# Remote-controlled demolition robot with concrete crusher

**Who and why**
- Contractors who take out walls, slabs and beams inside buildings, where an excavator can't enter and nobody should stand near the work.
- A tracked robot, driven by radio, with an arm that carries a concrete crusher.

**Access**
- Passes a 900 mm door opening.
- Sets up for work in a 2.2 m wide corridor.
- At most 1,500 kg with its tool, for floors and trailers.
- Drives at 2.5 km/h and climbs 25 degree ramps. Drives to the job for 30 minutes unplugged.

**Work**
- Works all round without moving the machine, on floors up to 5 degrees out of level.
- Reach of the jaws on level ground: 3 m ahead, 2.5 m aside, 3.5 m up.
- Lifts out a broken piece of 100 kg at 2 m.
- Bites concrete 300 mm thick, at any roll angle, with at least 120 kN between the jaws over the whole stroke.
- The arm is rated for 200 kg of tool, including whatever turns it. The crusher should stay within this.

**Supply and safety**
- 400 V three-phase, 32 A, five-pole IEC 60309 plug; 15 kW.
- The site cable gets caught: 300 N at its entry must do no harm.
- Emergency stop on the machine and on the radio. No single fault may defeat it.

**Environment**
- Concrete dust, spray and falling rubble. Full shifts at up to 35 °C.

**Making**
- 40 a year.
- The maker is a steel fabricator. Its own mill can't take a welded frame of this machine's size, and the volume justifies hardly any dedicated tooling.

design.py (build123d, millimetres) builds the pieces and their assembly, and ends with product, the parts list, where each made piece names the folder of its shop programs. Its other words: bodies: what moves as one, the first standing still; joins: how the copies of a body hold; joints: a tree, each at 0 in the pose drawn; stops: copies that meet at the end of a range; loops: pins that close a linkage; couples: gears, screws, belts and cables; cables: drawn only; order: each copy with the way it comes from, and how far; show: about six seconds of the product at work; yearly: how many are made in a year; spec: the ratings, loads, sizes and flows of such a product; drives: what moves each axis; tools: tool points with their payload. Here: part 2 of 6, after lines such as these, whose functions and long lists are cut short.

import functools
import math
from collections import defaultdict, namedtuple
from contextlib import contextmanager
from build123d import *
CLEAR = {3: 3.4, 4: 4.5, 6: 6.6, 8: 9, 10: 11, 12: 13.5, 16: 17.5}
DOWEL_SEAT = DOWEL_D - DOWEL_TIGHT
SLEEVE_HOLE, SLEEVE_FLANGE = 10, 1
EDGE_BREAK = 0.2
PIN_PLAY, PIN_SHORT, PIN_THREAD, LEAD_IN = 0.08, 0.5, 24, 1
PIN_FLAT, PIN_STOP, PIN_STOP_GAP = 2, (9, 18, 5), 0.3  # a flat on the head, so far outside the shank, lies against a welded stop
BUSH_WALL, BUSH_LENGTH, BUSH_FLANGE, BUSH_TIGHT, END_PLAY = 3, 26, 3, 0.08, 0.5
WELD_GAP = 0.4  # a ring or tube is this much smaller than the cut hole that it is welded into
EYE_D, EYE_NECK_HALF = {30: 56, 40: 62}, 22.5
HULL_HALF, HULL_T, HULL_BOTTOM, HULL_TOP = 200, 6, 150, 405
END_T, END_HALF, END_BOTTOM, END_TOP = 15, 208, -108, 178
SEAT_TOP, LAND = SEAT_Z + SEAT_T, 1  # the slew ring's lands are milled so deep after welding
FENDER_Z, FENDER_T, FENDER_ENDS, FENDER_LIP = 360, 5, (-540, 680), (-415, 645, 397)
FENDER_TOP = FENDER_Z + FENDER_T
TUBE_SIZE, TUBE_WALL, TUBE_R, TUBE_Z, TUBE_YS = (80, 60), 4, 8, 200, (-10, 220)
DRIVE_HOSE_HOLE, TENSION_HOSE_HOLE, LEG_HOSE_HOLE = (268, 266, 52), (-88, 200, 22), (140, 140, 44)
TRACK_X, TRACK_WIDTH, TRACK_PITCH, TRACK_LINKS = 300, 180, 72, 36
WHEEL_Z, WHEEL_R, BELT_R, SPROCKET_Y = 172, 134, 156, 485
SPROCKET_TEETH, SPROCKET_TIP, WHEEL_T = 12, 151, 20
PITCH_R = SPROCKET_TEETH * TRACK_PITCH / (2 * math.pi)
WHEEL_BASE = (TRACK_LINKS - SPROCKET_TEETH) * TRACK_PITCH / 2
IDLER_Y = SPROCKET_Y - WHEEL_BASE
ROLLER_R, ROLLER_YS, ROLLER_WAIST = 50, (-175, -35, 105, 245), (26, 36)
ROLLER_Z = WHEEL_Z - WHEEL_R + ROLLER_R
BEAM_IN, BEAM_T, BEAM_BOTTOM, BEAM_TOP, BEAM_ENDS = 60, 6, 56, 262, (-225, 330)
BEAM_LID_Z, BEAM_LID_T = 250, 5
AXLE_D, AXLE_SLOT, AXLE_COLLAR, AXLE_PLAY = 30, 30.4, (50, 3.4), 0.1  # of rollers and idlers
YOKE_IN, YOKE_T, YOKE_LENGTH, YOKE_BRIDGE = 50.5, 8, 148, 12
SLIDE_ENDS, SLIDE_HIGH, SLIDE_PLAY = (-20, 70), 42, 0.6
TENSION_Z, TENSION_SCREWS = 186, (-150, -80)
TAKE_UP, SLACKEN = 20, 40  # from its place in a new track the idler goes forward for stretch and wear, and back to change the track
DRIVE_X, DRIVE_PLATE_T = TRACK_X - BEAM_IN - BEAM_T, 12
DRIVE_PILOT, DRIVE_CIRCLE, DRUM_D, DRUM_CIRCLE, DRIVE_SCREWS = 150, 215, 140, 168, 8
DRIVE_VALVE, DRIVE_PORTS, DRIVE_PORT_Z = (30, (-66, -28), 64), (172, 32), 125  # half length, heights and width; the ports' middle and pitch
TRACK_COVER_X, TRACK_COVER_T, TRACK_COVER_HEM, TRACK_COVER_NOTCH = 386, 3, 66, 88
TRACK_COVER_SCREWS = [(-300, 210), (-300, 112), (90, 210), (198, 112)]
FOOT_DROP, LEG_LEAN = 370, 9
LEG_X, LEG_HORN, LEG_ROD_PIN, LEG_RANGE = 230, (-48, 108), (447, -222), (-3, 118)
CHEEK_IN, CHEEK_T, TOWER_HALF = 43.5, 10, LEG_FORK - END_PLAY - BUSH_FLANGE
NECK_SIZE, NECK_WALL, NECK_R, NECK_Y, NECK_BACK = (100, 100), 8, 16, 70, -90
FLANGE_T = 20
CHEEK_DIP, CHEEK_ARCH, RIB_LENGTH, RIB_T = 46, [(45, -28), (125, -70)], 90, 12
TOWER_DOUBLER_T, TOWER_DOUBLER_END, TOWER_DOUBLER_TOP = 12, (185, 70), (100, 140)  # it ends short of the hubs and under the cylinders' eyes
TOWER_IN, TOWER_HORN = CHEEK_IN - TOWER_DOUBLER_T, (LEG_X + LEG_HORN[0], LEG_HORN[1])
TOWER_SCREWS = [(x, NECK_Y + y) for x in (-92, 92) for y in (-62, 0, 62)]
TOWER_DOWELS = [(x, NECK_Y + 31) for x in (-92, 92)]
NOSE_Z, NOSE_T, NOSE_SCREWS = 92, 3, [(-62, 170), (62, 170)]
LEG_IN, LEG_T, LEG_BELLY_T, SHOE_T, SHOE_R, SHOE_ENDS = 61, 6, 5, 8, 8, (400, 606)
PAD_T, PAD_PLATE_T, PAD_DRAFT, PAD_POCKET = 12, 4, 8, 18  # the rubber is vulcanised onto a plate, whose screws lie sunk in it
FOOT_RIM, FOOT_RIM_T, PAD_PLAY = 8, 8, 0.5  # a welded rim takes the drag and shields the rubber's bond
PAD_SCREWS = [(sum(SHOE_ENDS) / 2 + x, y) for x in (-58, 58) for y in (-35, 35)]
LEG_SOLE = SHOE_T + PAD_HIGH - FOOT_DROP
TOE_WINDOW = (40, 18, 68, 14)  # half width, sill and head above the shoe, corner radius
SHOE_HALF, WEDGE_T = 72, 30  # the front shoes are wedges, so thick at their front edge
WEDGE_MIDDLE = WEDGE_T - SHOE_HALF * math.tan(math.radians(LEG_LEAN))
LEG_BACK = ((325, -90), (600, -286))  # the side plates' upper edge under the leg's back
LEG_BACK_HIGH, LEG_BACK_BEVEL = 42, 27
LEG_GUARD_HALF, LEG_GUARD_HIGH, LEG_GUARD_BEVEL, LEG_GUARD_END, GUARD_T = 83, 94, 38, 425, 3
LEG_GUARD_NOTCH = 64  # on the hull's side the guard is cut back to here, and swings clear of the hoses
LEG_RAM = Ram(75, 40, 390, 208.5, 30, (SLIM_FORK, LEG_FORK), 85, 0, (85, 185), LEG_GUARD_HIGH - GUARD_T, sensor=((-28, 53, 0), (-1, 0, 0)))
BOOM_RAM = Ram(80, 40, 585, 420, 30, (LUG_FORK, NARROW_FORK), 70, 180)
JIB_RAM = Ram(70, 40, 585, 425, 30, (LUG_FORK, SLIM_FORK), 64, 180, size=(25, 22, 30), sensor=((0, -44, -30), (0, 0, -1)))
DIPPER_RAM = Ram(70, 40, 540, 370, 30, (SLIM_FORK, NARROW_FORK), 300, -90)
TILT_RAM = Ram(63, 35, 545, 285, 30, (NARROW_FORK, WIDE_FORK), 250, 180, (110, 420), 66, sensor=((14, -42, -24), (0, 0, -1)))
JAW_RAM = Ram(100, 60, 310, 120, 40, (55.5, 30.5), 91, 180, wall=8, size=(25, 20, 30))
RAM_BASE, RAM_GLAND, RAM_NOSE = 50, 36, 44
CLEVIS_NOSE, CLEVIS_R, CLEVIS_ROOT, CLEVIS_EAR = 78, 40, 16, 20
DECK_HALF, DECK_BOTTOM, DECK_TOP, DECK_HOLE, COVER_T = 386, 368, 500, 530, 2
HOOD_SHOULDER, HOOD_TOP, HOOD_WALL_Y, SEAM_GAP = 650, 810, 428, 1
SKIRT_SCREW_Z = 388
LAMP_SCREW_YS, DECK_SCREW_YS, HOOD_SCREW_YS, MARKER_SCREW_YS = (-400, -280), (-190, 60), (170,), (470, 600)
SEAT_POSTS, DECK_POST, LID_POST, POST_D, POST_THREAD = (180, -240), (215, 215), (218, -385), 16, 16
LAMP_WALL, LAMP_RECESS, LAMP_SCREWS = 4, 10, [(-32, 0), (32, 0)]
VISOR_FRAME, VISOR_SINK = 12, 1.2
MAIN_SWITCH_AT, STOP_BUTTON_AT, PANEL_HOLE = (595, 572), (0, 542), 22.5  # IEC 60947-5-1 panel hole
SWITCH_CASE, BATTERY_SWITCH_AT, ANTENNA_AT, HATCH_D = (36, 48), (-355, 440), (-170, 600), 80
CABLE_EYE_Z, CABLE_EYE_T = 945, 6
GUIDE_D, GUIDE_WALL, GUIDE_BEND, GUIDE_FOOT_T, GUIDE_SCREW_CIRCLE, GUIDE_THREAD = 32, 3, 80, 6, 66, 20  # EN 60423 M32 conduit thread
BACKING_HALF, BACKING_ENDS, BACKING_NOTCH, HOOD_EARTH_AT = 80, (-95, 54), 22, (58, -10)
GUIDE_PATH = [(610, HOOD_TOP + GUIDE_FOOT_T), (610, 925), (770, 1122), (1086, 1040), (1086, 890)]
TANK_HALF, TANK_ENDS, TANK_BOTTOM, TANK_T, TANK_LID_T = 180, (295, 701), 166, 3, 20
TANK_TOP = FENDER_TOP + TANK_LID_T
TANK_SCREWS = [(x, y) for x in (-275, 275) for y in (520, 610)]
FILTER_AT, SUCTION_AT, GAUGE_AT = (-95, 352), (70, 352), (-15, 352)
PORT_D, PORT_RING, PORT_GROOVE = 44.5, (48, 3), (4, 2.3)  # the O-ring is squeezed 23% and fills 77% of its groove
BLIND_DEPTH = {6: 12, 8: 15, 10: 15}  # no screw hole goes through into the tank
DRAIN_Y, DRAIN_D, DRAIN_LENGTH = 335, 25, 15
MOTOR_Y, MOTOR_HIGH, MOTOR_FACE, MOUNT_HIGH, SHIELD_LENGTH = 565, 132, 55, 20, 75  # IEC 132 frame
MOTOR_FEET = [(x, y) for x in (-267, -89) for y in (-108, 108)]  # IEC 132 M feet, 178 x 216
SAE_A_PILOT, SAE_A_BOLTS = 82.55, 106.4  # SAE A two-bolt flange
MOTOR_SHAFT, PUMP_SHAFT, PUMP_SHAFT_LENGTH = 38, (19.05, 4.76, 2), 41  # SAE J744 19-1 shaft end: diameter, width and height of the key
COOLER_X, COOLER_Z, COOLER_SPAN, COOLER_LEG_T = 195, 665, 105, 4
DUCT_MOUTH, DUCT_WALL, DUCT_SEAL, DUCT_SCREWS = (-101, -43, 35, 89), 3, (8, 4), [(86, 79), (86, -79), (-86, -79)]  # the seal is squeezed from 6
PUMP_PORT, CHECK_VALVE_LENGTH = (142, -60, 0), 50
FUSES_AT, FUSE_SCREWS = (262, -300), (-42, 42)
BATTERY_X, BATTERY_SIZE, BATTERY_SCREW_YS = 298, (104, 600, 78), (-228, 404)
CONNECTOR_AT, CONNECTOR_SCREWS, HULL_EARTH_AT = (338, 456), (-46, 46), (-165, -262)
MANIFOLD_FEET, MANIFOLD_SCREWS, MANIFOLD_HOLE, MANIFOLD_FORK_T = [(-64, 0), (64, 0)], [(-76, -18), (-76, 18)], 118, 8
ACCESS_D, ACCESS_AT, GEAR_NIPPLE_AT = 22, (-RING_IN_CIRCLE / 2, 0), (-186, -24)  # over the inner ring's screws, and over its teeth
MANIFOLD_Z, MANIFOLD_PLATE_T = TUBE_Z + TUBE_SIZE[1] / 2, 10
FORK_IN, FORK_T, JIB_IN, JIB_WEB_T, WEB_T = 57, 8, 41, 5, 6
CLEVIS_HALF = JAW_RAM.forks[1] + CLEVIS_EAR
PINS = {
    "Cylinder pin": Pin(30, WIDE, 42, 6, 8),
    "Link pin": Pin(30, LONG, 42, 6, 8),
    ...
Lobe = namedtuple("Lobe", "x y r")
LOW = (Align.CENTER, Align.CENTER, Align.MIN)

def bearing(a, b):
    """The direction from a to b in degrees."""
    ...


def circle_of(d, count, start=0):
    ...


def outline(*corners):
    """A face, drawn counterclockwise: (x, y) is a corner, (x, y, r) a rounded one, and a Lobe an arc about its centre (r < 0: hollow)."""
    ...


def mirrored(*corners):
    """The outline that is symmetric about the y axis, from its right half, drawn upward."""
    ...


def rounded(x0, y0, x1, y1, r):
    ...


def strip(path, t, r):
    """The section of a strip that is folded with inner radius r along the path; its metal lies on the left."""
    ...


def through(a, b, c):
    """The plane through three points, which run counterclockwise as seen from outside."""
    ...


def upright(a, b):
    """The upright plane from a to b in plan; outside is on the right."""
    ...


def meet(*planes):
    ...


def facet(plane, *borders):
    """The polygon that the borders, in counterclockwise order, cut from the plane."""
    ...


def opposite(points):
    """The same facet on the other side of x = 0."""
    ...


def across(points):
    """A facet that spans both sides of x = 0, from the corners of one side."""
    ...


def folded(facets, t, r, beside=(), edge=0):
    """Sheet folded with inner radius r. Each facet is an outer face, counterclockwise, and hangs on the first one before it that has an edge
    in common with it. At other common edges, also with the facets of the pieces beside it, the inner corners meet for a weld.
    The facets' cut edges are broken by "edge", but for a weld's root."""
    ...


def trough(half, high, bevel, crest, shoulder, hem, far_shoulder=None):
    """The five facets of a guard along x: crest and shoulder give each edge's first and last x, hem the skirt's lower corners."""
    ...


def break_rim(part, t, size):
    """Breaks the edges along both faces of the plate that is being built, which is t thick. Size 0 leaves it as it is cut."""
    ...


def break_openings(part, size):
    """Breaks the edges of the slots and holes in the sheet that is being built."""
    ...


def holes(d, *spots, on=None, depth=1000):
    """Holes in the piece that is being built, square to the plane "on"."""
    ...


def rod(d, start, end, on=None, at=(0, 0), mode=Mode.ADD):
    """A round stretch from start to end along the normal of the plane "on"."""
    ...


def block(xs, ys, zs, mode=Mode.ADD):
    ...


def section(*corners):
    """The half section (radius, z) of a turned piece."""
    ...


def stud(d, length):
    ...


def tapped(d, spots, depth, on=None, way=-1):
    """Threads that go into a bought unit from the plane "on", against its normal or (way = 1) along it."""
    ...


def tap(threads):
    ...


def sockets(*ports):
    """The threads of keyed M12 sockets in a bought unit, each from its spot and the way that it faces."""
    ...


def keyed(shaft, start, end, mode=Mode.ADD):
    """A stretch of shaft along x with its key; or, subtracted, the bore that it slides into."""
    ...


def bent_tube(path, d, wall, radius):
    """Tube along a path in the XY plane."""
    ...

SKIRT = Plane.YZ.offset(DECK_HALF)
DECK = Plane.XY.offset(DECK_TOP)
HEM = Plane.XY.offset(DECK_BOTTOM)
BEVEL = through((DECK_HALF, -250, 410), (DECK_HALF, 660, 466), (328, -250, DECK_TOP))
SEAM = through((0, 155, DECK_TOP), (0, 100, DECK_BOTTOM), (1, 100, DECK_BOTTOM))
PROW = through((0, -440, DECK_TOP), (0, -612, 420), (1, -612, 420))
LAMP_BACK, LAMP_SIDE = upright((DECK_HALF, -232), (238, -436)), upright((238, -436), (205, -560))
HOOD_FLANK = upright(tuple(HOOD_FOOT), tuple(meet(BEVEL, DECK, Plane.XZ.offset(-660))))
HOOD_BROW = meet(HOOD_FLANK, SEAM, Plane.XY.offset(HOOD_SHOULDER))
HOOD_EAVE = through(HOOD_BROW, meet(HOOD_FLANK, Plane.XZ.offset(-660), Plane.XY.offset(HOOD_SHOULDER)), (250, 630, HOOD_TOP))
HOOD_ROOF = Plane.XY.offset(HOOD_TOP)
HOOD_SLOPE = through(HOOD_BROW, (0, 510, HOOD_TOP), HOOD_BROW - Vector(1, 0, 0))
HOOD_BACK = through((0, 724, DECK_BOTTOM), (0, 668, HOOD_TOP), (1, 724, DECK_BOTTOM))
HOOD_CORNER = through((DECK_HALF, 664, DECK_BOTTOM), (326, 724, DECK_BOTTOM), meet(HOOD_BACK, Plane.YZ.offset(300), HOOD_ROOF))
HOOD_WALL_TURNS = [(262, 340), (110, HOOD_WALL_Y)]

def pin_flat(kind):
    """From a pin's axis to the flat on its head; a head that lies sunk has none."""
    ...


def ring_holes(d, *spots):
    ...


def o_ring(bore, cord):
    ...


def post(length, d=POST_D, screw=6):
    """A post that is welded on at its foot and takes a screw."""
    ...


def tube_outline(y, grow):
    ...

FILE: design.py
def make_cross_tube():
    with BuildPart() as part:
        extrude(tube_outline(0, 0), TRACK_X + BEAM_IN + BEAM_T + 6, both=True)
        extrude(tube_outline(0, -TUBE_WALL), TRACK_X + BEAM_IN + BEAM_T + 6, both=True, mode=Mode.SUBTRACT)
    return part.part


LIP_SCREWS = [(y, SKIRT_SCREW_Z) for y in LAMP_SCREW_YS + DECK_SCREW_YS + HOOD_SCREW_YS + MARKER_SCREW_YS]
# Thread, length and spots of the studs on a fender; nothing stands out under it, where the track runs
FENDER_STUDS = {"connector": (6, 16, [(CONNECTOR_AT[0], CONNECTOR_AT[1] + y) for y in CONNECTOR_SCREWS]),
                "battery": (8, 20, [(BATTERY_X, y) for y in BATTERY_SCREW_YS]), "tank": (8, 35, [spot for spot in TANK_SCREWS if spot[0] > 0])}


def shelf(fuses):
    """The shelf over a track; its lip takes the screws of the covers."""
    (front, rear), (first, last, top), edge = FENDER_ENDS, FENDER_LIP, DECK_HALF - COVER_T
    with BuildPart() as part:
        extrude(Plane.XZ.offset(-last) * strip([(HULL_HALF, FENDER_Z), (edge, FENDER_Z), (edge, top)], FENDER_T, 10), last - first, dir=(0, -1, 0))
        extrude(Plane.XY.offset(FENDER_Z) * outline((HULL_HALF, first), (HULL_HALF, front), (300, front, 20), (edge - 22, first - 30, 20), (edge - 22, first)), FENDER_T)
        block((HULL_HALF, 335), (last, rear), (FENDER_Z, FENDER_TOP))
        holes(CLEAR[6], *LIP_SCREWS, on=SKIRT, depth=10)
        if fuses:
            holes(4, *[(FUSES_AT[0], FUSES_AT[1] + y) for y in FUSE_SCREWS])
    return part.part


def make_left_fender():
    return shelf(False)


def make_right_fender():
    return mirror(shelf(True), Plane.YZ)


def make_short_post():
    return post(DECK_TOP - COVER_T - SEAT_TOP)


def make_tall_post():
    return post(DECK_TOP - COVER_T - FENDER_TOP)


def make_manifold_plate():
    with BuildPart() as part:
        extrude(rounded(-75, -52, 75, 52, 10), MANIFOLD_PLATE_T)
        holes(8, *MANIFOLD_FEET)
    return part.part


# ---------------------------------------------------------------- Running gear
def make_beam_side():
    """The idler's slide block runs in the slot at the front, and the rollers' axles stand in notches."""
    (front, rear), slot, nose = BEAM_ENDS, SLIDE_HIGH / 2 + SLIDE_PLAY, IDLER_Y - 40
    slot_end = IDLER_Y + SLACKEN + SLIDE_ENDS[1] + 6
    with BuildPart() as part:
        extrude(outline((nose, WHEEL_Z - 52, 12), (front, BEAM_BOTTOM, 40), (rear - 20, BEAM_BOTTOM, 20), (rear, 120, 40), (rear, BEAM_TOP, 10),
                        (front - 10, BEAM_TOP, 40), (nose, WHEEL_Z + 52, 12), (nose, WHEEL_Z + slot, 4),
                        (slot_end, WHEEL_Z + slot, 8), (slot_end, WHEEL_Z - slot, 8), (nose, WHEEL_Z - slot, 4)), BEAM_T)
        for y in TUBE_YS:
            extrude(tube_outline(y, WELD_GAP / 2), BEAM_T, mode=Mode.SUBTRACT)
        for y in ROLLER_YS:
            extrude(outline(Lobe(y, ROLLER_Z, AXLE_SLOT / 2), (y - AXLE_SLOT / 2, 0), (y + AXLE_SLOT / 2, 0)), BEAM_T, mode=Mode.SUBTRACT)
        holes(TENSION_HOSE_HOLE[2], TENSION_HOSE_HOLE[:2])
    return part.part


def make_beam_lid():
    with BuildPart() as part:
        block((-BEAM_IN, BEAM_IN), BEAM_ENDS, (0, BEAM_LID_T))
        holes(CLEAR[10], *[(0, y) for y in TENSION_SCREWS])
    return part.part


def make_drive_plate(edge=EDGE_BREAK):
    with BuildPart() as part:
        extrude(outline(Lobe(0, 0, 124), (-205, 80, 8), (-205, -48, 8)), DRIVE_PLATE_T)
        break_rim(part, DRIVE_PLATE_T, edge)
        holes(DRIVE_PILOT + 0.4, (0, 0))
        holes(10, *circle_of(DRIVE_CIRCLE, DRIVE_SCREWS, 22.5))
    return part.part


def make_drive_stay():
    with BuildPart() as part:
        block((0, DRIVE_X - DRIVE_PLATE_T - HULL_HALF), (-25, 25), (0, DRIVE_PLATE_T))
    return part.part


COVER_POST = TRACK_COVER_X - TRACK_COVER_T - TRACK_X - BEAM_IN - BEAM_T


def make_cover_post():
    return post(COVER_POST)


def make_left_track_cover(edge=EDGE_BREAK):
    x, inset = TRACK_COVER_X, TRACK_COVER_X - 15
    hem, notch = TRACK_COVER_HEM, TRACK_COVER_NOTCH
    face = [(x, -425, 190), (x, -390, 104), (x, -250, notch), (x, -5, notch), (x, 12, hem), (x, 150, hem), (x, 250, hem + 10), (x, 250, 234), (x, -375, 234)]
    brow = [(x, -375, 234), (x, 250, 234), (inset, 232, 270), (inset, -350, 270)]
    tail = [(x, 250, 234), (x, 250, hem + 10), (inset, 290, notch), (inset, 290, 220)]
    with BuildPart() as part:
        add(folded([face, brow, tail], TRACK_COVER_T, 5, edge=edge))
        holes(CLEAR[6], *TRACK_COVER_SCREWS, on=Plane.YZ.offset(x))
        holes(34, (88, 100), on=Plane.YZ.offset(x))
        break_openings(part, edge)
    return part.part


def make_right_track_cover(edge=EDGE_BREAK):
    return mirror(make_left_track_cover(edge), Plane.YZ)


def axle_threads(screw, end, depth):
    return tapped(screw, [(0, 0)], depth, Plane.XY.offset(end)) + tapped(screw, [(0, 0)], depth, Plane.XY.offset(-end), 1)


ROLLER_END, IDLER_END = BEAM_IN + BEAM_T - PIN_SHORT, YOKE_IN + YOKE_T - PIN_SHORT
ROLLER_THREADS, IDLER_THREADS = axle_threads(8, ROLLER_END, 20), axle_threads(12, IDLER_END, 28)


def wheel_axle(fork, end, threads):
    """The fixed part of a sealed wheel: its collars hold the face seals and fill the fork"""
    (d, t), outer = AXLE_COLLAR, fork - AXLE_PLAY
    with BuildPart() as part:
        rod(AXLE_D, -end, end)
        rod(d, outer - t, outer)
        rod(d, -outer, t - outer)
        tap(threads)
    return part.part


def wheel_half(fork):
    return fork - AXLE_COLLAR[1] - 2 * AXLE_PLAY


def make_roller_pin():
    return wheel_axle(BEAM_IN, ROLLER_END, ROLLER_THREADS)


def make_idler_pin():
    return wheel_axle(YOKE_IN, IDLER_END, IDLER_THREADS)


def make_roller():
    """Two treads run beside the track's guide lugs"""
    half, (waist, inner) = wheel_half(BEAM_IN), ROLLER_WAIST
    end = [(waist, inner), (ROLLER_R, inner), (ROLLER_R, half - 2), (ROLLER_R - 2, half), ((AXLE_D + AXLE_PLAY) / 2, half)]
    with BuildPart() as part:
        revolve(section(*end, *[(r, -z) for r, z in reversed(end)]), Axis.Z)
    return part.part


def make_idler():
    half = wheel_half(YOKE_IN)
    with BuildPart() as part:
        rod(2 * WHEEL_R, -WHEEL_T / 2, WHEEL_T / 2)
        rod(64, -half, half)
        holes(AXLE_D + AXLE_PLAY, (0, 0))
        holes(60, *circle_of(160, 5))
    return part.part


def make_yoke_arm():
    """The idler's axle lies in the notch at its front."""
    with BuildPart() as part:
        extrude(outline((SLIDE_ENDS[0] - 6, -30, 8), (YOKE_LENGTH + YOKE_BRIDGE, -24), (YOKE_LENGTH + YOKE_BRIDGE, 50), (SLIDE_ENDS[0] - 6, 30, 8)), YOKE_T)
        extrude(outline(Lobe(0, 0, AXLE_SLOT / 2), (-40, AXLE_SLOT / 2), (-40, -AXLE_SLOT / 2)), YOKE_T, mode=Mode.SUBTRACT)
    return part.part


def make_slide_block():
    """It takes the idler's load into the track beam on flat faces, and is welded across its ends only"""
    with BuildPart() as part:
        extrude(rounded(SLIDE_ENDS[0], -SLIDE_HIGH / 2, SLIDE_ENDS[1], SLIDE_HIGH / 2, 4), YOKE_T)
        holes(CLEAR[12], (0, 0))
    return part.part


def make_yoke_bridge():
    with BuildPart() as part:
        block((-YOKE_IN, YOKE_IN), (-30, 30), (0, YOKE_BRIDGE))
        holes(CLEAR[12], (0, 0))
    return part.part


def make_sprocket():
    with BuildPart() as part:
        with BuildSketch() as disc:
            Circle(WHEEL_R)
            with PolarLocations(0, SPROCKET_TEETH):
                Polygon((WHEEL_R - 6, -20), (SPROCKET_TIP, -8), (SPROCKET_TIP, 8), (WHEEL_R - 6, 20), align=None)
            fillet(disc.vertices(), 5)
        extrude(amount=WHEEL_T)
        holes(DRUM_D, (0, 0))
        holes(CLEAR[10], *circle_of(DRUM_CIRCLE, DRIVE_SCREWS))
    return part.part


def track_station(along):
    """The place on the track so far along its pitch line from the sprocket's rearmost point; y points outward from the wheels' axles."""
    quarter, along = math.pi * PITCH_R / 2, along % (TRACK_LINKS * TRACK_PITCH)
    turned = min(along, quarter) + min(max(along - quarter - WHEEL_BASE, 0), 2 * quarter) + max(along - 3 * quarter - 2 * WHEEL_BASE, 0)
    run = min(max(along - quarter, 0), WHEEL_BASE) - min(max(along - 3 * quarter - WHEEL_BASE, 0), WHEEL_BASE)
    return Pos(-run, 0) * Rot(0, 0, math.degrees(turned / PITCH_R) - 90)


def make_track():
    """Steel cores between the windows take the sprocket's teeth; guide lugs straddle the wheels."""
    loop = lambda r: outline(Lobe(0, 0, r), Lobe(-WHEEL_BASE, 0, r))
    half, links = TRACK_WIDTH / 2, range(TRACK_LINKS)
    tread = outline((-19, BELT_R - 3), (19, BELT_R - 3), (11, WHEEL_Z), (-11, WHEEL_Z))
    guide = outline((-7, WHEEL_R - 19), (7, WHEEL_R - 19), (14, WHEEL_R + 3), (-14, WHEEL_R + 3))
    with BuildPart() as part:
        extrude(loop(BELT_R), half, both=True)
        extrude(loop(WHEEL_R), half, both=True, mode=Mode.SUBTRACT)
        extrude([track_station((k + shift) * TRACK_PITCH) * Pos(0, 0, z) * tread for k in links for shift, z in ((0.25, 13), (0.75, -half))], half - 13)
        extrude([track_station((k + 0.5) * TRACK_PITCH) * Pos(0, 0, z) * guide for k in links for z in (14, -30)], 16)
        with Locations(*[track_station(k * TRACK_PITCH) * Pos(0, (WHEEL_R + BELT_R) / 2) for k in links]):
            Box(44, 36, WHEEL_T + 4, mode=Mode.SUBTRACT)
    return part.part


DRUM_FACE = TRACK_X - WHEEL_T / 2 - DRIVE_X
DRUM_THREADS = tapped(10, circle_of(DRUM_CIRCLE, DRIVE_SCREWS), 13, Plane.XY.offset(DRUM_FACE))


def make_travel_drive():
    """Its counterbalance valve reaches in under the hull, where a spanner gets at the two G3/8 ports."""
    half, heights, wide = DRIVE_VALVE
    with BuildPart() as part:
        rod(DRIVE_PILOT, -30, 0)
        block((-half, half), heights, (-30 - wide, -30))
        rod(240, 0, 12)
        rod(170, 12, DRUM_FACE - 14)
        rod(100, DRUM_FACE - 14, 125)
        holes(CLEAR[10], *circle_of(DRIVE_CIRCLE, DRIVE_SCREWS, 22.5))
    return part.part


def make_travel_drum():
    with BuildPart() as part:
        rod(190, DRUM_FACE - 13, DRUM_FACE)
        rod(DRUM_D - 0.06, DRUM_FACE, 142)
        chamfer(part.edges().sort_by(Axis.Z)[-1], 6)
        rod(100.1, DRUM_FACE - 13, 125.5, mode=Mode.SUBTRACT)
        holes(16, (0, 35), (0, -35), on=Plane.XY.offset(142), depth=3)
        tap(DRUM_THREADS)
    return part.part


# The tensioner lies along z from the yoke's bridge to the front cross tube
TENSION_FACE = IDLER_Y + YOKE_LENGTH + YOKE_BRIDGE
TENSION_LENGTH = TUBE_YS[0] - TUBE_SIZE[0] / 2 - TENSION_FACE
TENSION_PISTON = (SLACKEN + 46, SLACKEN + 76)
TENSIONER_THREADS = tapped(10, [(0, y - TENSION_FACE) for y in TENSION_SCREWS], 22, Plane.XZ.offset(BEAM_LID_Z - TENSION_Z))
TENSION_ROD_THREADS = tapped(12, [(0, 0)], 24, Plane.XY, 1)


def make_tensioner():
    with BuildPart() as part:
        block((-27, 27), (TENSION_Z - BEAM_LID_Z, 27), (SLACKEN + 8, TENSION_LENGTH))
        rod(30.1, 0, TENSION_PISTON[0], mode=Mode.SUBTRACT)
        rod(40, TENSION_PISTON[0] - TAKE_UP, TENSION_PISTON[1] + SLACKEN, mode=Mode.SUBTRACT)
        tap(TENSIONER_THREADS)
    return part.part


def make_tensioner_rod():
    with BuildPart() as part:
        rod(30, 0, TENSION_PISTON[0])
        rod(39.9, *TENSION_PISTON)
        tap(TENSION_ROD_THREADS)
    return part.part


# ---------------------------------------------------------------- Leg towers and legs
def neck_outline(grow):
    w, h = NECK_SIZE[0] / 2 + grow, NECK_SIZE[1] / 2 + grow
    return rounded(-w, NECK_Y - h, w, NECK_Y + h, NECK_R + grow)


def make_tower_flange():
    with BuildPart() as part:
        extrude(rounded(-116, NECK_Y - 84, 116, NECK_Y + 84, 14), FLANGE_T)
        holes(16, *TOWER_SCREWS)
        holes(DOWEL_SEAT, *TOWER_DOWELS)
        holes(30, (0, NECK_Y))
    return part.part


def make_tower_neck():
    length = CHEEK_IN + CHEEK_T + 10 - NECK_BACK
    with BuildPart() as part:
        extrude(neck_outline(0), length)
        extrude(neck_outline(-NECK_WALL), length, mode=Mode.SUBTRACT)
    return part.part


def cheek_outline():
    """It dips beside the neck, where the guard of a raised leg comes down"""
    return mirrored(*[(*corner, 40) for corner in CHEEK_ARCH], Lobe(LEG_X, 0, 50), Lobe(*TOWER_HORN, 42), (124, CHEEK_DIP, 18), (74, CHEEK_DIP, 30),
                    (74, NOSE_SCREWS[0][1] + 16, 12))


def make_tower_cheek(edge=EDGE_BREAK):
    with BuildPart() as part:
        extrude(cheek_outline(), CHEEK_T)
        break_rim(part, CHEEK_T, edge)
        extrude(neck_outline(WELD_GAP / 2), CHEEK_T, mode=Mode.SUBTRACT)
        ring_holes(30, *[(side * x, y) for side in (1, -1) for x, y in (TOWER_HORN, (LEG_X, 0))])
    return part.part


def make_tower_doubler(edge=EDGE_BREAK):
    """Welded all round inside each cheek and to the neck, it carries the legs' moment past the dips"""
    (end, shoulder), (half, top) = TOWER_DOUBLER_END, TOWER_DOUBLER_TOP
    with BuildPart() as part:
        extrude(cheek_outline(), TOWER_DOUBLER_T)
        extrude(mirrored((end, -top), (end, shoulder, 30), (half, shoulder), (half, top)), TOWER_DOUBLER_T, mode=Mode.INTERSECT)
        break_rim(part, TOWER_DOUBLER_T, edge)
        extrude(neck_outline(WELD_GAP / 2), TOWER_DOUBLER_T, mode=Mode.SUBTRACT)
    return part.part


def make_tower_belly():
    """With the ribs, it closes the cheeks to a box where the legs bend them most"""
    half = [(x, y + 4) for x, y in CHEEK_ARCH]
    with BuildPart() as part:
        extrude(strip([*[(-x, y) for x, y in reversed(half)], *half], WEB_T, 14), TOWER_IN, both=True)
    return part.part


def make_tower_rib():
    with BuildPart() as part:
        block((0, RIB_LENGTH), (-TOWER_IN, TOWER_IN), (0, RIB_T))
    return part.part


def make_nose(edge=EDGE_BREAK):
    """The shield between the legs, with two prongs that their inner walls stiffen; they end high enough for a 25 degree ramp."""
    z, back = NOSE_Z, CHEEK_IN + CHEEK_T
    face = across([(70, 12, z), (96, -50, z), (132, -50, z), (152, 34, z), (98, 192, z)])
    wall = [(96, -50, z), (70, 12, z), (70, 12, back), (96, -50, back)]
    lid = across([(98, 192, z), (98, 194, z - 20), (62, 197, z - 50), (62, 204, z - 120)])
    with BuildPart() as part:
        add(folded([face, wall, opposite(wall), lid], NOSE_T, 5, edge=edge))
        holes(CLEAR[6], *NOSE_SCREWS)
    return part.part


def make_nose_post():
    return post(NOSE_Z - NOSE_T - CHEEK_IN - CHEEK_T)


def make_leg_side(edge=EDGE_BREAK):
    """Its heel is cut close round the pin, so that a raised leg clears a 25 degree ramp."""
    (x0, y0), (x1, y1) = LEG_BACK
    with BuildPart() as part:
        extrude(outline((-80, -85, 20), (70, -130, 200), (220, -190, 200), (SHOE_ENDS[0] + 10, -300, 20), (SHOE_ENDS[0] + 10, LEG_SOLE), (x1, LEG_SOLE),
                        (x1, y1), (x0, y0), (20, 100, 40), (-50, 36, 30)), LEG_T)
        break_rim(part, LEG_T, edge)
        ring_holes(30, (0, 0), LEG_ROD_PIN)
    return part.part


def make_leg_belly(edge=EDGE_BREAK):
    with BuildPart() as part:
        extrude(strip([(0, -101), (73, -123), (224, -183), (SHOE_ENDS[0] + 18, -295), (SHOE_ENDS[0] + 18, LEG_SOLE)], LEG_BELLY_T, 10), LEG_IN, both=True)
        break_rim(part, LEG_BELLY_T, edge)
    return part.part


def make_leg_back(edge=EDGE_BREAK):
    length, lean = math.dist(*LEG_BACK), math.tan(math.radians(bearing(*LEG_BACK)))
    shoulder = LEG_BACK_HIGH - LEG_BACK_BEVEL
    with BuildPart() as part:
        add(folded(trough(LEG_IN + LEG_T, LEG_BACK_HIGH, LEG_BACK_BEVEL, (0, length + lean * LEG_BACK_HIGH), (0, length + lean * shoulder),
                          [(0, 0), (length, 0)]), GUARD_T, 6, edge=edge))
    return part.part


def make_leg_toe():
    """Its window takes a lashing hook."""
    eave, (half, sill, head, r) = LEG_BACK[1][1] + 16, TOE_WINDOW
    with BuildPart() as part:
        extrude(mirrored((LEG_IN, LEG_SOLE), (LEG_IN, eave), (LEG_IN - 24, eave + 34)), 5)
        extrude(rounded(-half, LEG_SOLE + sill, half, LEG_SOLE + head, r), 5, mode=Mode.SUBTRACT)
    return part.part


def shoe_outline(inset=0):
    return rounded(SHOE_ENDS[0] + inset, inset - SHOE_HALF, SHOE_ENDS[1] - inset, SHOE_HALF - inset, SHOE_R)


def make_shoe():
    with BuildPart() as part:
        extrude(shoe_outline(), SHOE_T)
        holes(8, *PAD_SCREWS)
    return part.part


WEDGE_SOLE = Pos(0, 0, WEDGE_MIDDLE) * Rot(LEG_LEAN, 0, 0)


def make_wedge_shoe():
    """It takes out the lean of a front leg, so that the pad stands flat."""
    with BuildPart() as part:
        extrude(shoe_outline(), WEDGE_T)
        split(bisect_by=Plane(WEDGE_SOLE), keep=Keep.BOTTOM)
        holes(8, *PAD_SCREWS, on=Plane(WEDGE_SOLE))
    return part.part


def make_foot_rim():
    with BuildPart() as part:
        extrude(shoe_outline(), FOOT_RIM_T)
        extrude(shoe_outline(FOOT_RIM), FOOT_RIM_T, mode=Mode.SUBTRACT)
    return part.part


def make_pad_plate():
    with BuildPart() as part:
        extrude(shoe_outline(FOOT_RIM + PAD_PLAY), PAD_PLATE_T)
        holes(CLEAR[8], *PAD_SCREWS)
    return part.part


def make_foot_pad():
    bond = Plane.XY.offset(PAD_PLATE_T)
    with BuildPart() as part:
        extrude(bond * shoe_outline(FOOT_RIM + PAD_PLAY + 1), PAD_T, taper=PAD_DRAFT)
        fillet(part.edges().group_by(Axis.Z)[-1], 3)
        with Locations(*[(*spot, PAD_PLATE_T) for spot in PAD_SCREWS]):
            Cone(PAD_POCKET / 2, PAD_POCKET / 2 + 1, PAD_T, align=LOW, mode=Mode.SUBTRACT)
    return part.part


def guard_holes(ram):
    holes(CLEAR[8], *[(x, 0) for x in ram.posts], on=Plane.XZ.offset(-ram.high), depth=2 * GUARD_T)


def make_leg_guard(edge=EDGE_BREAK):
    """It rides on the leg's cylinder and ends over the leg's back."""
    end = LEG_GUARD_END
    with BuildPart() as part:
        add(folded(trough(LEG_GUARD_HALF, LEG_GUARD_HIGH, LEG_GUARD_BEVEL, (-48, end), (-90, end), [(-5, -78), (end, 26)], (LEG_GUARD_NOTCH, end)),
                   GUARD_T, 6, edge=edge))
        guard_holes(LEG_RAM)
    return part.part


def make_mirrored_leg_guard(edge=EDGE_BREAK):
    return mirror(make_leg_guard(edge), Plane.XY)

# ---------------------------------------------------------------- Cylinders, along x from their pins
def ram_threads(ram):
    posts = tapped(8, [(x, 0) for x in ram.posts], 18, Plane(origin=(0, ram.high, 0), x_dir=(1, 0, 0), z_dir=(0, 1, 0)))
    return posts + ram_sockets(ram)


def ram_sockets(ram):
    return sockets((Vector(ram.sensor[0]) + (ram.block, 0, 0), ram.sensor[1])) if ram.sensor else []


def eye(ram, fork, neck):
    """A cross tube on a neck that reaches so far along x."""
    d, side = EYE_D[ram.pin], math.copysign(22, neck)
    extrude(outline(Lobe(0, 0, d / 2 - 2), (neck, -side), (neck, side)), EYE_NECK_HALF, both=True)
    rod(d, END_PLAY - fork, fork - END_PLAY)


def barrel(ram, nose=RAM_NOSE):
    """Eye, barrel and gland, with the block for both ports and its pipe."""
    r, end, (half, high, wide) = ram.bore / 2 + ram.wall, ram.closed - nose, ram.size
    with BuildPart() as part:
        eye(ram, ram.forks[0], RAM_BASE - 10)
        rod(2 * r, RAM_BASE - 12, end - 24, on=Plane.YZ)
        rod(2 * r + 4 * (ram not in (LEG_RAM, JIB_RAM, JAW_RAM)), end - 34, end - 10, on=Plane.YZ)
        rod(ram.rod + 20, end - 10, end, on=Plane.YZ)
        with Locations(Rot(ram.turn, 0, 0)):
            block((ram.block - half, ram.block + half), (r - 12, r + high), (-wide, wide))
            if ram is not LEG_RAM:
                rod(12, ram.block, end - 50, on=Plane.YZ, at=(r + 9, 0))
                block((end - 61, end - 39), (r - 6, r + 18), (-11, 11))
        for x in ram.posts:
            rod(24, -ram.high, 0, on=Plane.XZ, at=(x, 0))
        rod(ram.bore, RAM_BASE, end - RAM_GLAND, on=Plane.YZ, mode=Mode.SUBTRACT)
        rod(ram.rod + 0.1, RAM_BASE, end, on=Plane.YZ, mode=Mode.SUBTRACT)
        holes(ram.pin, (0, 0))
        tap(ram_threads(ram))
    return part.part


def clevis(ram):
    """A fork round the jaw's lever, with the stop for its pin."""
    flat, (wide, long, t) = pin_flat("Clevis pin") + PIN_STOP_GAP, PIN_STOP
    extrude(outline(Lobe(0, 0, CLEVIS_R), (-CLEVIS_NOSE, ram.rod / 2 + 1), (-CLEVIS_NOSE, -ram.rod / 2 - 1)), CLEVIS_HALF, both=True)
    block((CLEVIS_ROOT - CLEVIS_NOSE, CLEVIS_R), (-CLEVIS_NOSE, CLEVIS_NOSE), (-ram.forks[1], ram.forks[1]), mode=Mode.SUBTRACT)
    block((flat, flat + wide), (-long / 2, long / 2), (-CLEVIS_HALF - t, -CLEVIS_HALF))
    holes(PINS["Clevis pin"].d, (0, 0))


def piston_rod(ram, nose=RAM_NOSE):
    back = RAM_BASE - ram.closed
    with BuildPart() as part:
        rod(ram.bore - 0.1, back, -nose - RAM_GLAND - ram.stroke, on=Plane.YZ)
        rod(ram.rod, back, 12 - nose, on=Plane.YZ)
        if nose == CLEVIS_NOSE:
            clevis(ram)
        else:
            eye(ram, ram.forks[1], 4 - nose)
            holes(ram.pin, (0, 0))
    return part.part


def make_leg_cylinder():
    return barrel(LEG_RAM)


def make_leg_rod():
    return piston_rod(LEG_RAM)


def make_boom_cylinder():
    return barrel(BOOM_RAM)


def make_boom_rod():
    return piston_rod(BOOM_RAM)


def make_jib_cylinder():
    return barrel(JIB_RAM)


def make_jib_rod():
    return piston_rod(JIB_RAM)


def make_dipper_cylinder():
    return barrel(DIPPER_RAM)


def make_dipper_rod():
    return piston_rod(DIPPER_RAM)


def make_tilt_cylinder():
    return barrel(TILT_RAM)


def make_tilt_rod():
    return piston_rod(TILT_RAM)


def make_jaw_cylinder():
    return barrel(JAW_RAM, CLEVIS_NOSE)


def make_jaw_rod():
    return piston_rod(JAW_RAM, CLEVIS_NOSE)


# ---------------------------------------------------------------- Covers
DECK_SEAM = upright((0, 0), tuple(meet(DECK, BEVEL, LAMP_BACK)))


def on_plane(plane, spot, along):
    """The frame on the plane, with y up, whose origin lies over the spot as seen along the other plane's normal."""
    origin = meet(plane, Plane(origin=along.from_local_coords(spot), z_dir=along.x_dir), Plane(origin=along.from_local_coords(spot), z_dir=along.y_dir))
    return Plane(origin=origin, x_dir=Vector(0, 0, 1).cross(plane.z_dir), z_dir=plane.z_dir)


def skirt_holes(*ys, d=CLEAR[6] + 0.4):
    holes(d, *[(y, SKIRT_SCREW_Z) for y in ys], on=SKIRT, depth=10)


def deck(hatch, edge):
    front, rear, seam = LAMP_BACK.offset(SEAM_GAP), SEAM.offset(SEAM_GAP), DECK_SEAM.offset(-SEAM_GAP / 2)
    rear_corner, nose = meet(DECK, BEVEL, rear), meet(DECK, BEVEL, front)
    along_hood = [*[(x - SEAM_GAP, y - SEAM_GAP, DECK_TOP) for x, y in HOOD_WALL_TURNS], (SEAM_GAP / 2, HOOD_WALL_Y - SEAM_GAP, DECK_TOP)]
    top = [meet(DECK, seam, Plane.YZ.offset(SEAM_GAP / 2)), nose, rear_corner, *along_hood]
    with BuildPart() as part:
        add(folded([top, facet(BEVEL, DECK, front, SKIRT, rear), facet(SKIRT, BEVEL, front, HEM, rear)], COVER_T, 3, edge=edge))
        holes(DECK_HOLE, (0, 0))
        holes(CLEAR[6] + 0.4, DECK_POST)
        skirt_holes(*DECK_SCREW_YS)
        if hatch:
            holes(HATCH_D, (-FILTER_AT[0], FILTER_AT[1]))
    return part.part


def make_left_deck(edge=EDGE_BREAK):
    return deck(False, edge)


def make_right_deck(edge=EDGE_BREAK):
    return mirror(deck(True, edge), Plane.YZ)


def make_front_lid(edge=EDGE_BREAK):
    back, side, seam = LAMP_BACK.offset(SEAM_GAP), LAMP_SIDE.offset(SEAM_GAP), DECK_SEAM.offset(SEAM_GAP)
    brow, lip = meet(DECK, PROW, side), meet(PROW, side, Plane.XZ.offset(612))
    top = across([brow, meet(DECK, side, back), meet(DECK, back, seam), meet(DECK, seam, Plane.YZ.offset(20))])
    with BuildPart() as part:
        add(folded([top, across([lip, brow])], COVER_T, 3, edge=edge))
        holes(DECK_HOLE, (0, 0))
        holes(CLEAR[6] + 0.4, *[(side * x, y) for side in (1, -1) for x, y in (SEAT_POSTS, LID_POST)])
    return part.part


LAMP_CORNER = upright((312, -560), (DECK_HALF + 2, -452))
LAMP_FACE = Plane(origin=(350, -506, 410), x_dir=(76, 108, 0), z_dir=LAMP_CORNER.z_dir)
BATTERY_SWITCH = on_plane(BEVEL.offset(2), BATTERY_SWITCH_AT, Plane.YZ)


def lamp_housing(switch):
    """A faceted corner of the deck, open toward the hull, with a framed visor and a recess for the lamp."""
    visor = through(meet(DECK, BEVEL, LAMP_BACK), meet(DECK, LAMP_SIDE, LAMP_BACK), (350, -506, 446))
    outside = [LAMP_CORNER, Plane.XZ.offset(560), PROW.offset(2), BEVEL.offset(2), visor.offset(2), SKIRT.offset(LAMP_WALL - COVER_T)]

    def wedge(wall, inboard):
        with BuildPart() as solid:
            block((190, 400), (-570, -220), (FENDER_TOP + 1 - wall, DECK_TOP + 10))
            for plane in [p.offset(-wall) for p in outside] + [inboard, LAMP_BACK.offset(wall)]:
                split(bisect_by=plane, keep=Keep.BOTTOM)
        return solid.part

    shell, room = wedge(0, LAMP_SIDE), wedge(LAMP_WALL, LAMP_SIDE.offset(-LAMP_WALL))
    # Under the roof the inboard wall ends square, at its full thickness
    wall_end = wedge(LAMP_WALL, Plane(origin=meet(DECK, LAMP_SIDE, LAMP_BACK), z_dir=Vector(0, 0, 1).cross(LAMP_SIDE.z_dir)))
    with BuildPart() as part:
        add(shell)
        add(room, mode=Mode.SUBTRACT)
        add(wall_end, mode=Mode.SUBTRACT)
        for plane in (visor, PROW):
            field = max(shell.faces(), key=lambda face: face.normal_at().dot(plane.z_dir))
            extrude(Face(field.outer_wire().offset_2d(-VISOR_FRAME, Kind.INTERSECTION)), VISOR_SINK, dir=-plane.z_dir, mode=Mode.SUBTRACT)
        extrude(LAMP_FACE * rounded(-47, -15, 47, 15, 4), -LAMP_RECESS - 10)
        extrude(LAMP_FACE * rounded(-43, -11.5, 43, 11.5, 3), -LAMP_RECESS, mode=Mode.SUBTRACT)
        holes(14, (0, 0), on=LAMP_FACE, depth=24)
        holes(3.2, *LAMP_SCREWS, on=LAMP_FACE, depth=24)
        skirt_holes(*LAMP_SCREW_YS, d=SLEEVE_HOLE)
        if switch:
            holes(PANEL_HOLE, (0, 0), on=BATTERY_SWITCH, depth=LAMP_WALL + 1)
    return part.part


def make_left_lamp_housing():
    return lamp_housing(False)


def make_right_lamp_housing():
    return mirror(lamp_housing(True), Plane.YZ)


def make_screw_sleeve():
    """It takes the screw's force off the nylon."""
    with BuildPart() as part:
        rod(SLEEVE_HOLE - 0.4, -LAMP_WALL, 0)
        rod(SLEEVE_HOLE + 6, 0, SLEEVE_FLANGE)
        holes(CLEAR[6], (0, 0))
    return part.part


def make_head_lamp():
    with BuildPart() as part:
        extrude(rounded(-42, -10.5, 42, 10.5, 3), 6)
        holes(CLEAR[4], *LAMP_SCREWS)
    return part.part


def make_lamp_screw():
    return screw("ISO4762 M4x14")


def make_marker_lamp():
    half = (MARKER_SCREW_YS[1] - MARKER_SCREW_YS[0]) / 2
    with BuildPart() as part:
        extrude(rounded(-half - 12, -12, half + 12, 30, 8), 4)
        holes(CLEAR[6], (-half, 0), (half, 0))
    return part.part


@functools.cache
def hood_facets():
    """The outer faces of the hood's five panels."""
    (x0, y0), (x1, y1) = HOOD_WALL_TURNS
    wing, mid, centre = upright((x0, y0), tuple(HOOD_BROW)), upright((x1, y1), (x0, y0)), Plane.XZ.offset(-HOOD_WALL_Y)
    sill = DECK.offset(SEAM_GAP)
    side = [facet(HOOD_FLANK, SEAM, BEVEL, HOOD_CORNER, HOOD_EAVE), facet(HOOD_EAVE, HOOD_FLANK, HOOD_CORNER, HOOD_BACK, HOOD_ROOF, HOOD_SLOPE),
            facet(BEVEL, HOOD_FLANK, SEAM, SKIRT, HOOD_CORNER), facet(SKIRT, BEVEL, SEAM, HEM, HOOD_CORNER)]
    brow, outer, inner = meet(HOOD_ROOF, HOOD_SLOPE, HOOD_EAVE), meet(HOOD_SLOPE, wing, mid), meet(HOOD_SLOPE, mid, centre)
    ridge = meet(HOOD_ROOF, HOOD_BACK, HOOD_EAVE)
    top = [across([brow, ridge]), across([inner, outer, HOOD_BROW, brow])]
    corner = facet(HOOD_CORNER, HEM, HOOD_BACK, HOOD_EAVE, HOOD_FLANK, BEVEL, SKIRT)
    back = [across([ridge, meet(HOOD_BACK, HOOD_EAVE, HOOD_CORNER), meet(HOOD_BACK, HOOD_CORNER, HEM)]), corner, opposite(corner)]
    near, far = meet(sill, mid, centre), meet(sill, mid, wing)
    foot = meet(sill, SEAM, HOOD_FLANK)
    tip = [HOOD_BROW + (p - HOOD_BROW).normalized() * 18 for p in (foot, far, outer)]  # nipped off where three panels meet
    half = [[near, far, outer, inner], [far, *tip[1:], outer], [far, foot, *tip[:2]]]
    wall = [across([near, inner]), *half, *map(opposite, half)]
    return {"side": side, "other side": [opposite(f) for f in side], "top": top, "back": back, "wall": wall}


def hood_panel(name, edge):
    panels = hood_facets()
    return folded(panels[name], COVER_T, 3, [f for other, facets in panels.items() if other != name for f in facets], edge)


MAIN_SWITCH, STOP_BUTTON = on_plane(HOOD_FLANK, MAIN_SWITCH_AT, Plane.YZ), HOOD_ROOF.shift_origin((*STOP_BUTTON_AT, HOOD_TOP))
MARKER_Y = sum(MARKER_SCREW_YS) / 2


def hood_side(switch, edge):
    """The left one has the main switch; the right one has slots before the motor's fan"""
    panel = hood_panel("side", edge)
    with BuildPart() as part:
        add(panel)
        skirt_holes(*HOOD_SCREW_YS, *MARKER_SCREW_YS)
        holes(8, (MARKER_Y, SKIRT_SCREW_Z + 23), on=SKIRT, depth=5)
        if switch:
            holes(PANEL_HOLE, (0, 0), on=MAIN_SWITCH, depth=5)
        else:
            with BuildSketch(on_plane(HOOD_FLANK, (MOTOR_Y - 10, 575), Plane.YZ)):
                with GridLocations(0, 22, 1, 5):
                    SlotOverall(150, 9)
            extrude(amount=-COVER_T, mode=Mode.SUBTRACT)
        break_openings(part, edge)
    return part.part


def make_left_hood_side(edge=EDGE_BREAK):
    return hood_side(True, edge)


def make_right_hood_side(edge=EDGE_BREAK):
    return mirror(hood_side(False, edge), Plane.YZ)


def make_hood_top(edge=EDGE_BREAK):
    """Slots on the slope let air in; the cooler's duct blows it out through a grille in the roof"""
    x0, y0, x1, y1 = DUCT_MOUTH
    panel, slope = hood_panel("top", edge), on_plane(HOOD_SLOPE, (0, HOOD_WALL_Y), Plane.XY)
    with BuildPart() as part:
        add(panel)
        with BuildSketch(slope):
            for side in (1, -1):
                for k in range(7):
                    SlotCenterPoint((side * (110 + 21 * k), 46 - 6 * k), (side * (110 + 21 * k), 70), 12)
        extrude(amount=-COVER_T, mode=Mode.SUBTRACT)
        with BuildSketch(HOOD_ROOF):
            with Locations((COOLER_X + (x0 + x1) / 2, MOTOR_Y + (y0 + y1) / 2)), GridLocations(17, 0, 8, 1):
                SlotOverall(y1 - y0 - 8, 12, rotation=90)
        extrude(amount=-COVER_T, mode=Mode.SUBTRACT)
        holes(PANEL_HOLE, ANTENNA_AT, STOP_BUTTON_AT)
        holes(GUIDE_D + 4, (0, GUIDE_PATH[0][0]))
        holes(CLEAR[6], *[(x, GUIDE_PATH[0][0] + y) for x, y in GUIDE_SCREWS])
        break_openings(part, edge)
    return part.part


def make_hood_back(edge=EDGE_BREAK):
    """Slots let the cooling air in; the rear legs' hoses leave through the notch"""
    panel = hood_panel("back", edge)
    with BuildPart() as part:
        add(panel)
        with BuildSketch(on_plane(HOOD_BACK, (0, 560), Plane.XZ)):
            with GridLocations(180, 24, 3, 6):
                SlotOverall(150, 9)
        extrude(amount=-COVER_T, mode=Mode.SUBTRACT)
        extrude(Plane.XZ.offset(-700) * rounded(-END_HALF - 6, 340, END_HALF + 6, 422, 10), -40, mode=Mode.SUBTRACT)
        break_openings(part, edge)
    return part.part


def make_hood_wall(edge=EDGE_BREAK):
    panel = hood_panel("wall", edge)
    with BuildPart() as part:
        add(panel)
    return part.part


GUIDE_SCREWS = circle_of(GUIDE_SCREW_CIRCLE, 4, 45)


def make_guide_foot():
    with BuildPart() as part:
        rod(GUIDE_SCREW_CIRCLE + 24, 0, GUIDE_FOOT_T)
        holes(GUIDE_D - 2 * GUIDE_WALL, (0, 0))
        holes(CLEAR[6], *GUIDE_SCREWS)
    return part.part


def make_guide_backing():
    """It spans the hood's roof from fold to fold and takes a pull on the cable; its notch clears the stop button's nut"""
    x, y, r = STOP_BUTTON_AT[0], STOP_BUTTON_AT[1] - GUIDE_PATH[0][0], BACKING_NOTCH
    with BuildPart() as part:
        extrude(rounded(-BACKING_HALF, BACKING_ENDS[0], BACKING_HALF, BACKING_ENDS[1], 8), GUIDE_FOOT_T)
        extrude(outline(Lobe(x, y, r), (x - r, y - 2 * r), (x + r, y - 2 * r)), GUIDE_FOOT_T, mode=Mode.SUBTRACT)
        holes(GUIDE_D, (0, 0))
        holes(6, *GUIDE_SCREWS)
    return part.part


def make_cable_guide():
    return bent_tube(GUIDE_PATH, GUIDE_D, GUIDE_WALL, GUIDE_BEND)


def make_cable_eye():
    """The site cable hangs from it by its cable sock, with a slack loop to the plug"""
    with BuildPart() as part:
        extrude(outline((0, -20), Lobe(20, 0, 16), (0, 20)), CABLE_EYE_T)
        holes(16, (20, 0))
    return part.part


PLUG_THREAD = tapped(GUIDE_D, [(0, 0)], GUIDE_THREAD, Plane.XY.offset(GUIDE_THREAD))


def make_mains_plug():
    """IEC 60309, 32 A; it is screwed onto the end of the guide, which is the cable's conduit."""
    with BuildPart() as part:
        revolve(section((0, -50), (25, -50), (25, -96), (31, -96), (31, -66), (36, -66), (36, -54), (32, -50), (27, -6), (21, 0),
                        (21, GUIDE_THREAD), (0, GUIDE_THREAD)), Axis.Z)
        for spot in circle_of(30, 5):
            rod(6, -90, -50, at=spot)
        tap(PLUG_THREAD)
    return part.part


PANEL_THREAD = [stud(22, 14)]
PANEL_NUT_THREAD = tapped(22, [(0, 0)], 6, Plane.XY.offset(6))


def make_main_switch():
    with BuildPart() as part:
        rod(66, 0, 8)
        block((-7, 7), (-30, 30), (8, 22))
        rod(22, -14, 0)
        rod(20, -40, -14)
    return part.part


def make_stop_button():
    """It stands on the hood's roof, where no folded leg hides it and a palm reaches it from both sides."""
    with BuildPart() as part:
        rod(30, 0, 12)
        rod(40, 12, 26)
        fillet(part.edges().sort_by(Axis.Z)[-1], 6)
        rod(22, -14, 0)
        rod(20, -34, -14)
    return part.part


def make_antenna():
    """It stands on the hood's roof, clear of the steel"""
    with BuildPart() as part:
        revolve(section((0, -14), (11, -14), (11, 0), (28, 0), (28, 6), (22, 10), (18, 45, 10), (0, 45)), Axis.Z)
    return part.part


def contact_block(x, y, stem):
    """It clips onto the stem behind the panel."""
    with BuildPart() as part:
        block((-x, x), (-y, y), (-stem - 12, -15))
        rod(20, -stem, -15, mode=Mode.SUBTRACT)
    return part.part


def make_switch_block():
    return contact_block(*SWITCH_CASE, 40)


def make_isolator_block():
    return contact_block(24, 26, 40)


def make_button_block():
    return contact_block(20, 26, 34)


def make_hood_connector():
    """Base and keyed plug, mated."""
    with BuildPart() as part:
        extrude(rounded(-10, CONNECTOR_SCREWS[0] - 8, 10, CONNECTOR_SCREWS[1] + 8, 6), 6)
        extrude(rounded(-21, -36, 21, 36, 5), 28)
        extrude(rounded(-19, -34, 19, 34, 5), 72)
        holes(CLEAR[6], *[(0, y) for y in CONNECTOR_SCREWS])
    return part.part


def make_panel_nut():
    with BuildPart() as part:
        with BuildSketch():
            RegularPolygon(13.5, 6, major_radius=False)
        extrude(amount=6)
        tap(PANEL_NUT_THREAD)
    return part.part


# ---------------------------------------------------------------- Power pack
MOUNT_SPOTS = [(MOTOR_FACE + x, MOTOR_Y + y) for x, y in MOTOR_FEET]
COOLER_FEET = [(COOLER_X + x, MOTOR_Y + side * (COOLER_SPAN + 20)) for side in (1, -1) for x in (-28, 28)]
PORT_SCREWS, PORTS = [(0, -38), (0, 38)], (FILTER_AT, SUCTION_AT, GAUGE_AT)
LID_HOLES = {10: MOUNT_SPOTS, 8: COOLER_FEET, 6: [(x + u, y + v) for x, y in PORTS for u, v in PORT_SCREWS]}


def make_tank_lid():
    """It lies on the fenders, carries the power pack, and the tank hangs from it."""
    front, rear = TANK_ENDS
    with BuildPart() as part:
        extrude(mirrored((TANK_HALF + 10, front - 8, 8), (TANK_HALF + 10, 424, 10), (296, 424, 10), (296, rear + 3, 10)), TANK_LID_T)
        holes(CLEAR[8], *TANK_SCREWS)
        holes(PORT_D, *PORTS)
        for d, spots in LID_HOLES.items():
            holes(d, *spots, on=Plane.XY.offset(TANK_LID_T), depth=BLIND_DEPTH[d])
    return part.part


def make_tank_shell():
    (front, rear), path = TANK_ENDS, [(-TANK_HALF, FENDER_TOP), (-TANK_HALF, TANK_BOTTOM), (TANK_HALF, TANK_BOTTOM), (TANK_HALF, FENDER_TOP)]
    with BuildPart() as part:
        extrude(strip(path, TANK_T, 6), rear - front)
        holes(DRAIN_D + WELD_GAP, (0, rear - DRAIN_Y), on=Plane.XZ.offset(-TANK_BOTTOM), depth=2 * TANK_T)
    return part.part


def make_drain_boss():
    return post(DRAIN_LENGTH, DRAIN_D, 14)


DRAIN_THREAD, ACCESS_THREAD = [stud(14, 14)], [stud(ACCESS_D, 14)]


def screw_plug(d, collar, key):
    """DIN 908."""
    with BuildPart() as part:
        rod(d, -14, 0)
        rod(d + 5, 0, collar)
        with BuildSketch(Plane.XY.offset(collar)):
            RegularPolygon(key / 2, 6, major_radius=False)
        extrude(amount=-7, mode=Mode.SUBTRACT)
    return part.part


def make_drain_plug():
    return screw_plug(14, 3, 6)


def make_access_plug():
    """Through its hole a key reaches each screw of the inner slew ring in turn, as the turret is slewed."""
    return screw_plug(ACCESS_D, 4, 10)


def make_port_ring():
    return o_ring(*PORT_RING)


def make_tank_end():
    with BuildPart() as part:
        extrude(mirrored((TANK_HALF - TANK_T, TANK_BOTTOM + TANK_T, 6), (TANK_HALF - TANK_T, FENDER_TOP)), TANK_T)
    return part.part


def tank_fitting(head_d, high, stem_d, deep, threads=()):
    """A unit that hangs through the tank's lid on a two-screw flange."""
    with BuildPart() as part:
        extrude(outline(Lobe(*PORT_SCREWS[0], 10), Lobe(2, 0, 31), Lobe(*PORT_SCREWS[1], 10), Lobe(-2, 0, 31)), 8)
        rod(sum(PORT_RING) + PORT_GROOVE[0], 0, PORT_GROOVE[1], mode=Mode.SUBTRACT)
        rod(sum(PORT_RING) - PORT_GROOVE[0], 0, PORT_GROOVE[1])
        rod(head_d, 8, high)
        rod(stem_d, -deep, 0)
        holes(CLEAR[6], *PORT_SCREWS)
        tap(threads)
    return part.part


def make_return_filter():
    return tank_fitting(58, 70, 43.6, 170)


def make_suction_strainer():
    return tank_fitting(56, 66, 43.6, 195)


SENSOR_SOCKETS = sockets(((-12, -16, 26), (-3, -4, 0)))


def make_oil_sensor():
    return tank_fitting(40, 40, 14, 150, SENSOR_SOCKETS)


MOUNT_THREADS = [stud(10, 10), *tapped(10, [(0, 0)], 15, Plane.XY.offset(MOUNT_HIGH))]


def make_rubber_mount():
    with BuildPart() as part:
        rod(40, 0, MOUNT_HIGH)
        rod(10, -10, 0)
        tap(MOUNT_THREADS)
    return part.part


PUMP_SCREWS = [(0, -SAE_A_BOLTS / 2), (0, SAE_A_BOLTS / 2)]
MOTOR_THREADS = tapped(10, PUMP_SCREWS, 18, Plane.YZ.offset(SHIELD_LENGTH))


def make_motor():
    """Along x. Its end shield is the pump's flange, so that it needs neither bell housing nor coupling."""
    with BuildPart() as part:
        rod(212, -300, -20, on=Plane.YZ)
        with BuildSketch(Plane.YZ.offset(-290)):
            with PolarLocations(110, 13, 0, 180, endpoint=True):
                Rectangle(24, 5)
        extrude(amount=255)
        rod(244, -388, -296, on=Plane.YZ)
        fillet(part.edges().sort_by(Axis.X)[0], 25)
        rod(200, -20, 0, on=Plane.YZ)
        revolve(outline((0, 0), (SHIELD_LENGTH, 0), (SHIELD_LENGTH, 68), (14, 68, 8), (8, 100), (0, 100)), Axis.X)
        block((-150, -50), (-50, 50), (95, 165))
        block((-287, -69), (-128, 128), (-MOTOR_HIGH, 12 - MOTOR_HIGH))
        block((-287, -69), (-60, 60), (-MOTOR_HIGH, -80))
        rod(MOTOR_SHAFT + 0.1, -320, SHIELD_LENGTH, on=Plane.YZ, mode=Mode.SUBTRACT)
        rod(SAE_A_PILOT + 0.05, SHIELD_LENGTH - 10, SHIELD_LENGTH, on=Plane.YZ, mode=Mode.SUBTRACT)
        rod(125, -260, -60, on=Plane.YZ, mode=Mode.SUBTRACT)
        holes(12, *MOTOR_FEET, on=Plane.XY.offset(-MOTOR_HIGH), depth=12)
        tap(MOTOR_THREADS)
    return part.part


def make_motor_rotor():
    """The pump's shaft and key slide into its hollow end."""
    with BuildPart() as part:
        rod(MOTOR_SHAFT, -318, SHIELD_LENGTH - 8, on=Plane.YZ)
        rod(124, -259.9, -60.1, on=Plane.YZ)
        keyed(PUMP_SHAFT, SHIELD_LENGTH - PUMP_SHAFT_LENGTH - 2, SHIELD_LENGTH, Mode.SUBTRACT)
    return part.part


def sae_flange():
    return outline(Lobe(*PUMP_SCREWS[0], 13), Lobe(1, 0, 47), Lobe(*PUMP_SCREWS[1], 13), Lobe(-1, 0, 47))


PUMP_OUTLET = Plane(origin=PUMP_PORT, z_dir=(0, -1, 0))
PUMP_THREADS, CHECK_VALVE_THREAD = tapped(22, [(0, 0)], 17, PUMP_OUTLET), [stud(22, 14)]  # ISO 6149


def make_pump():
    with BuildPart() as part:
        extrude(Plane.YZ * sae_flange(), 12)
        rod(SAE_A_PILOT, -6, 0, on=Plane.YZ)
        extrude(Plane.YZ.offset(12) * rounded(-60, -42, 60, 42, 22), 160)
        block((70, 165), (55, 84), (-20, 20))
        rod(PUMP_SHAFT[0] + 0.1, -6, 150, on=Plane.YZ, mode=Mode.SUBTRACT)
        rod(66, 50, 120, on=Plane.YZ, mode=Mode.SUBTRACT)
        holes(CLEAR[10], *PUMP_SCREWS, on=Plane.YZ, depth=12)
        tap(PUMP_THREADS)
    return part.part


def make_pump_rotor():
    with BuildPart() as part:
        keyed(PUMP_SHAFT, -PUMP_SHAFT_LENGTH, -9)
        rod(PUMP_SHAFT[0], -9, 148, on=Plane.YZ)
        rod(64, 50.1, 119.9, on=Plane.YZ)
    return part.part


def make_check_valve():
    """It keeps the battery pump's oil from driving the main pump backward."""
    with BuildPart() as part:
        with BuildSketch():
            RegularPolygon(13.5, 6, major_radius=False)
        extrude(amount=CHECK_VALVE_LENGTH)
        rod(22, -14, 0)
    return part.part


def make_cooler_leg():
    high = COOLER_Z - TANK_TOP
    with BuildPart() as part:
        extrude(strip([(-36, high - COOLER_LEG_T), (-COOLER_LEG_T, high - COOLER_LEG_T), (-COOLER_LEG_T, 0), (34, 0)], COOLER_LEG_T, 8), 42, both=True)
        holes(CLEAR[8], (20, -28), (20, 28), on=Plane.XZ, depth=6)
        holes(CLEAR[8], (-24, -28), (-24, 28), on=Plane.XZ.offset(-high), depth=6)
    return part.part


COOLER_SCREWS = [(x, side * (COOLER_SPAN - 24)) for side in (1, -1) for x in (-28, 28)]
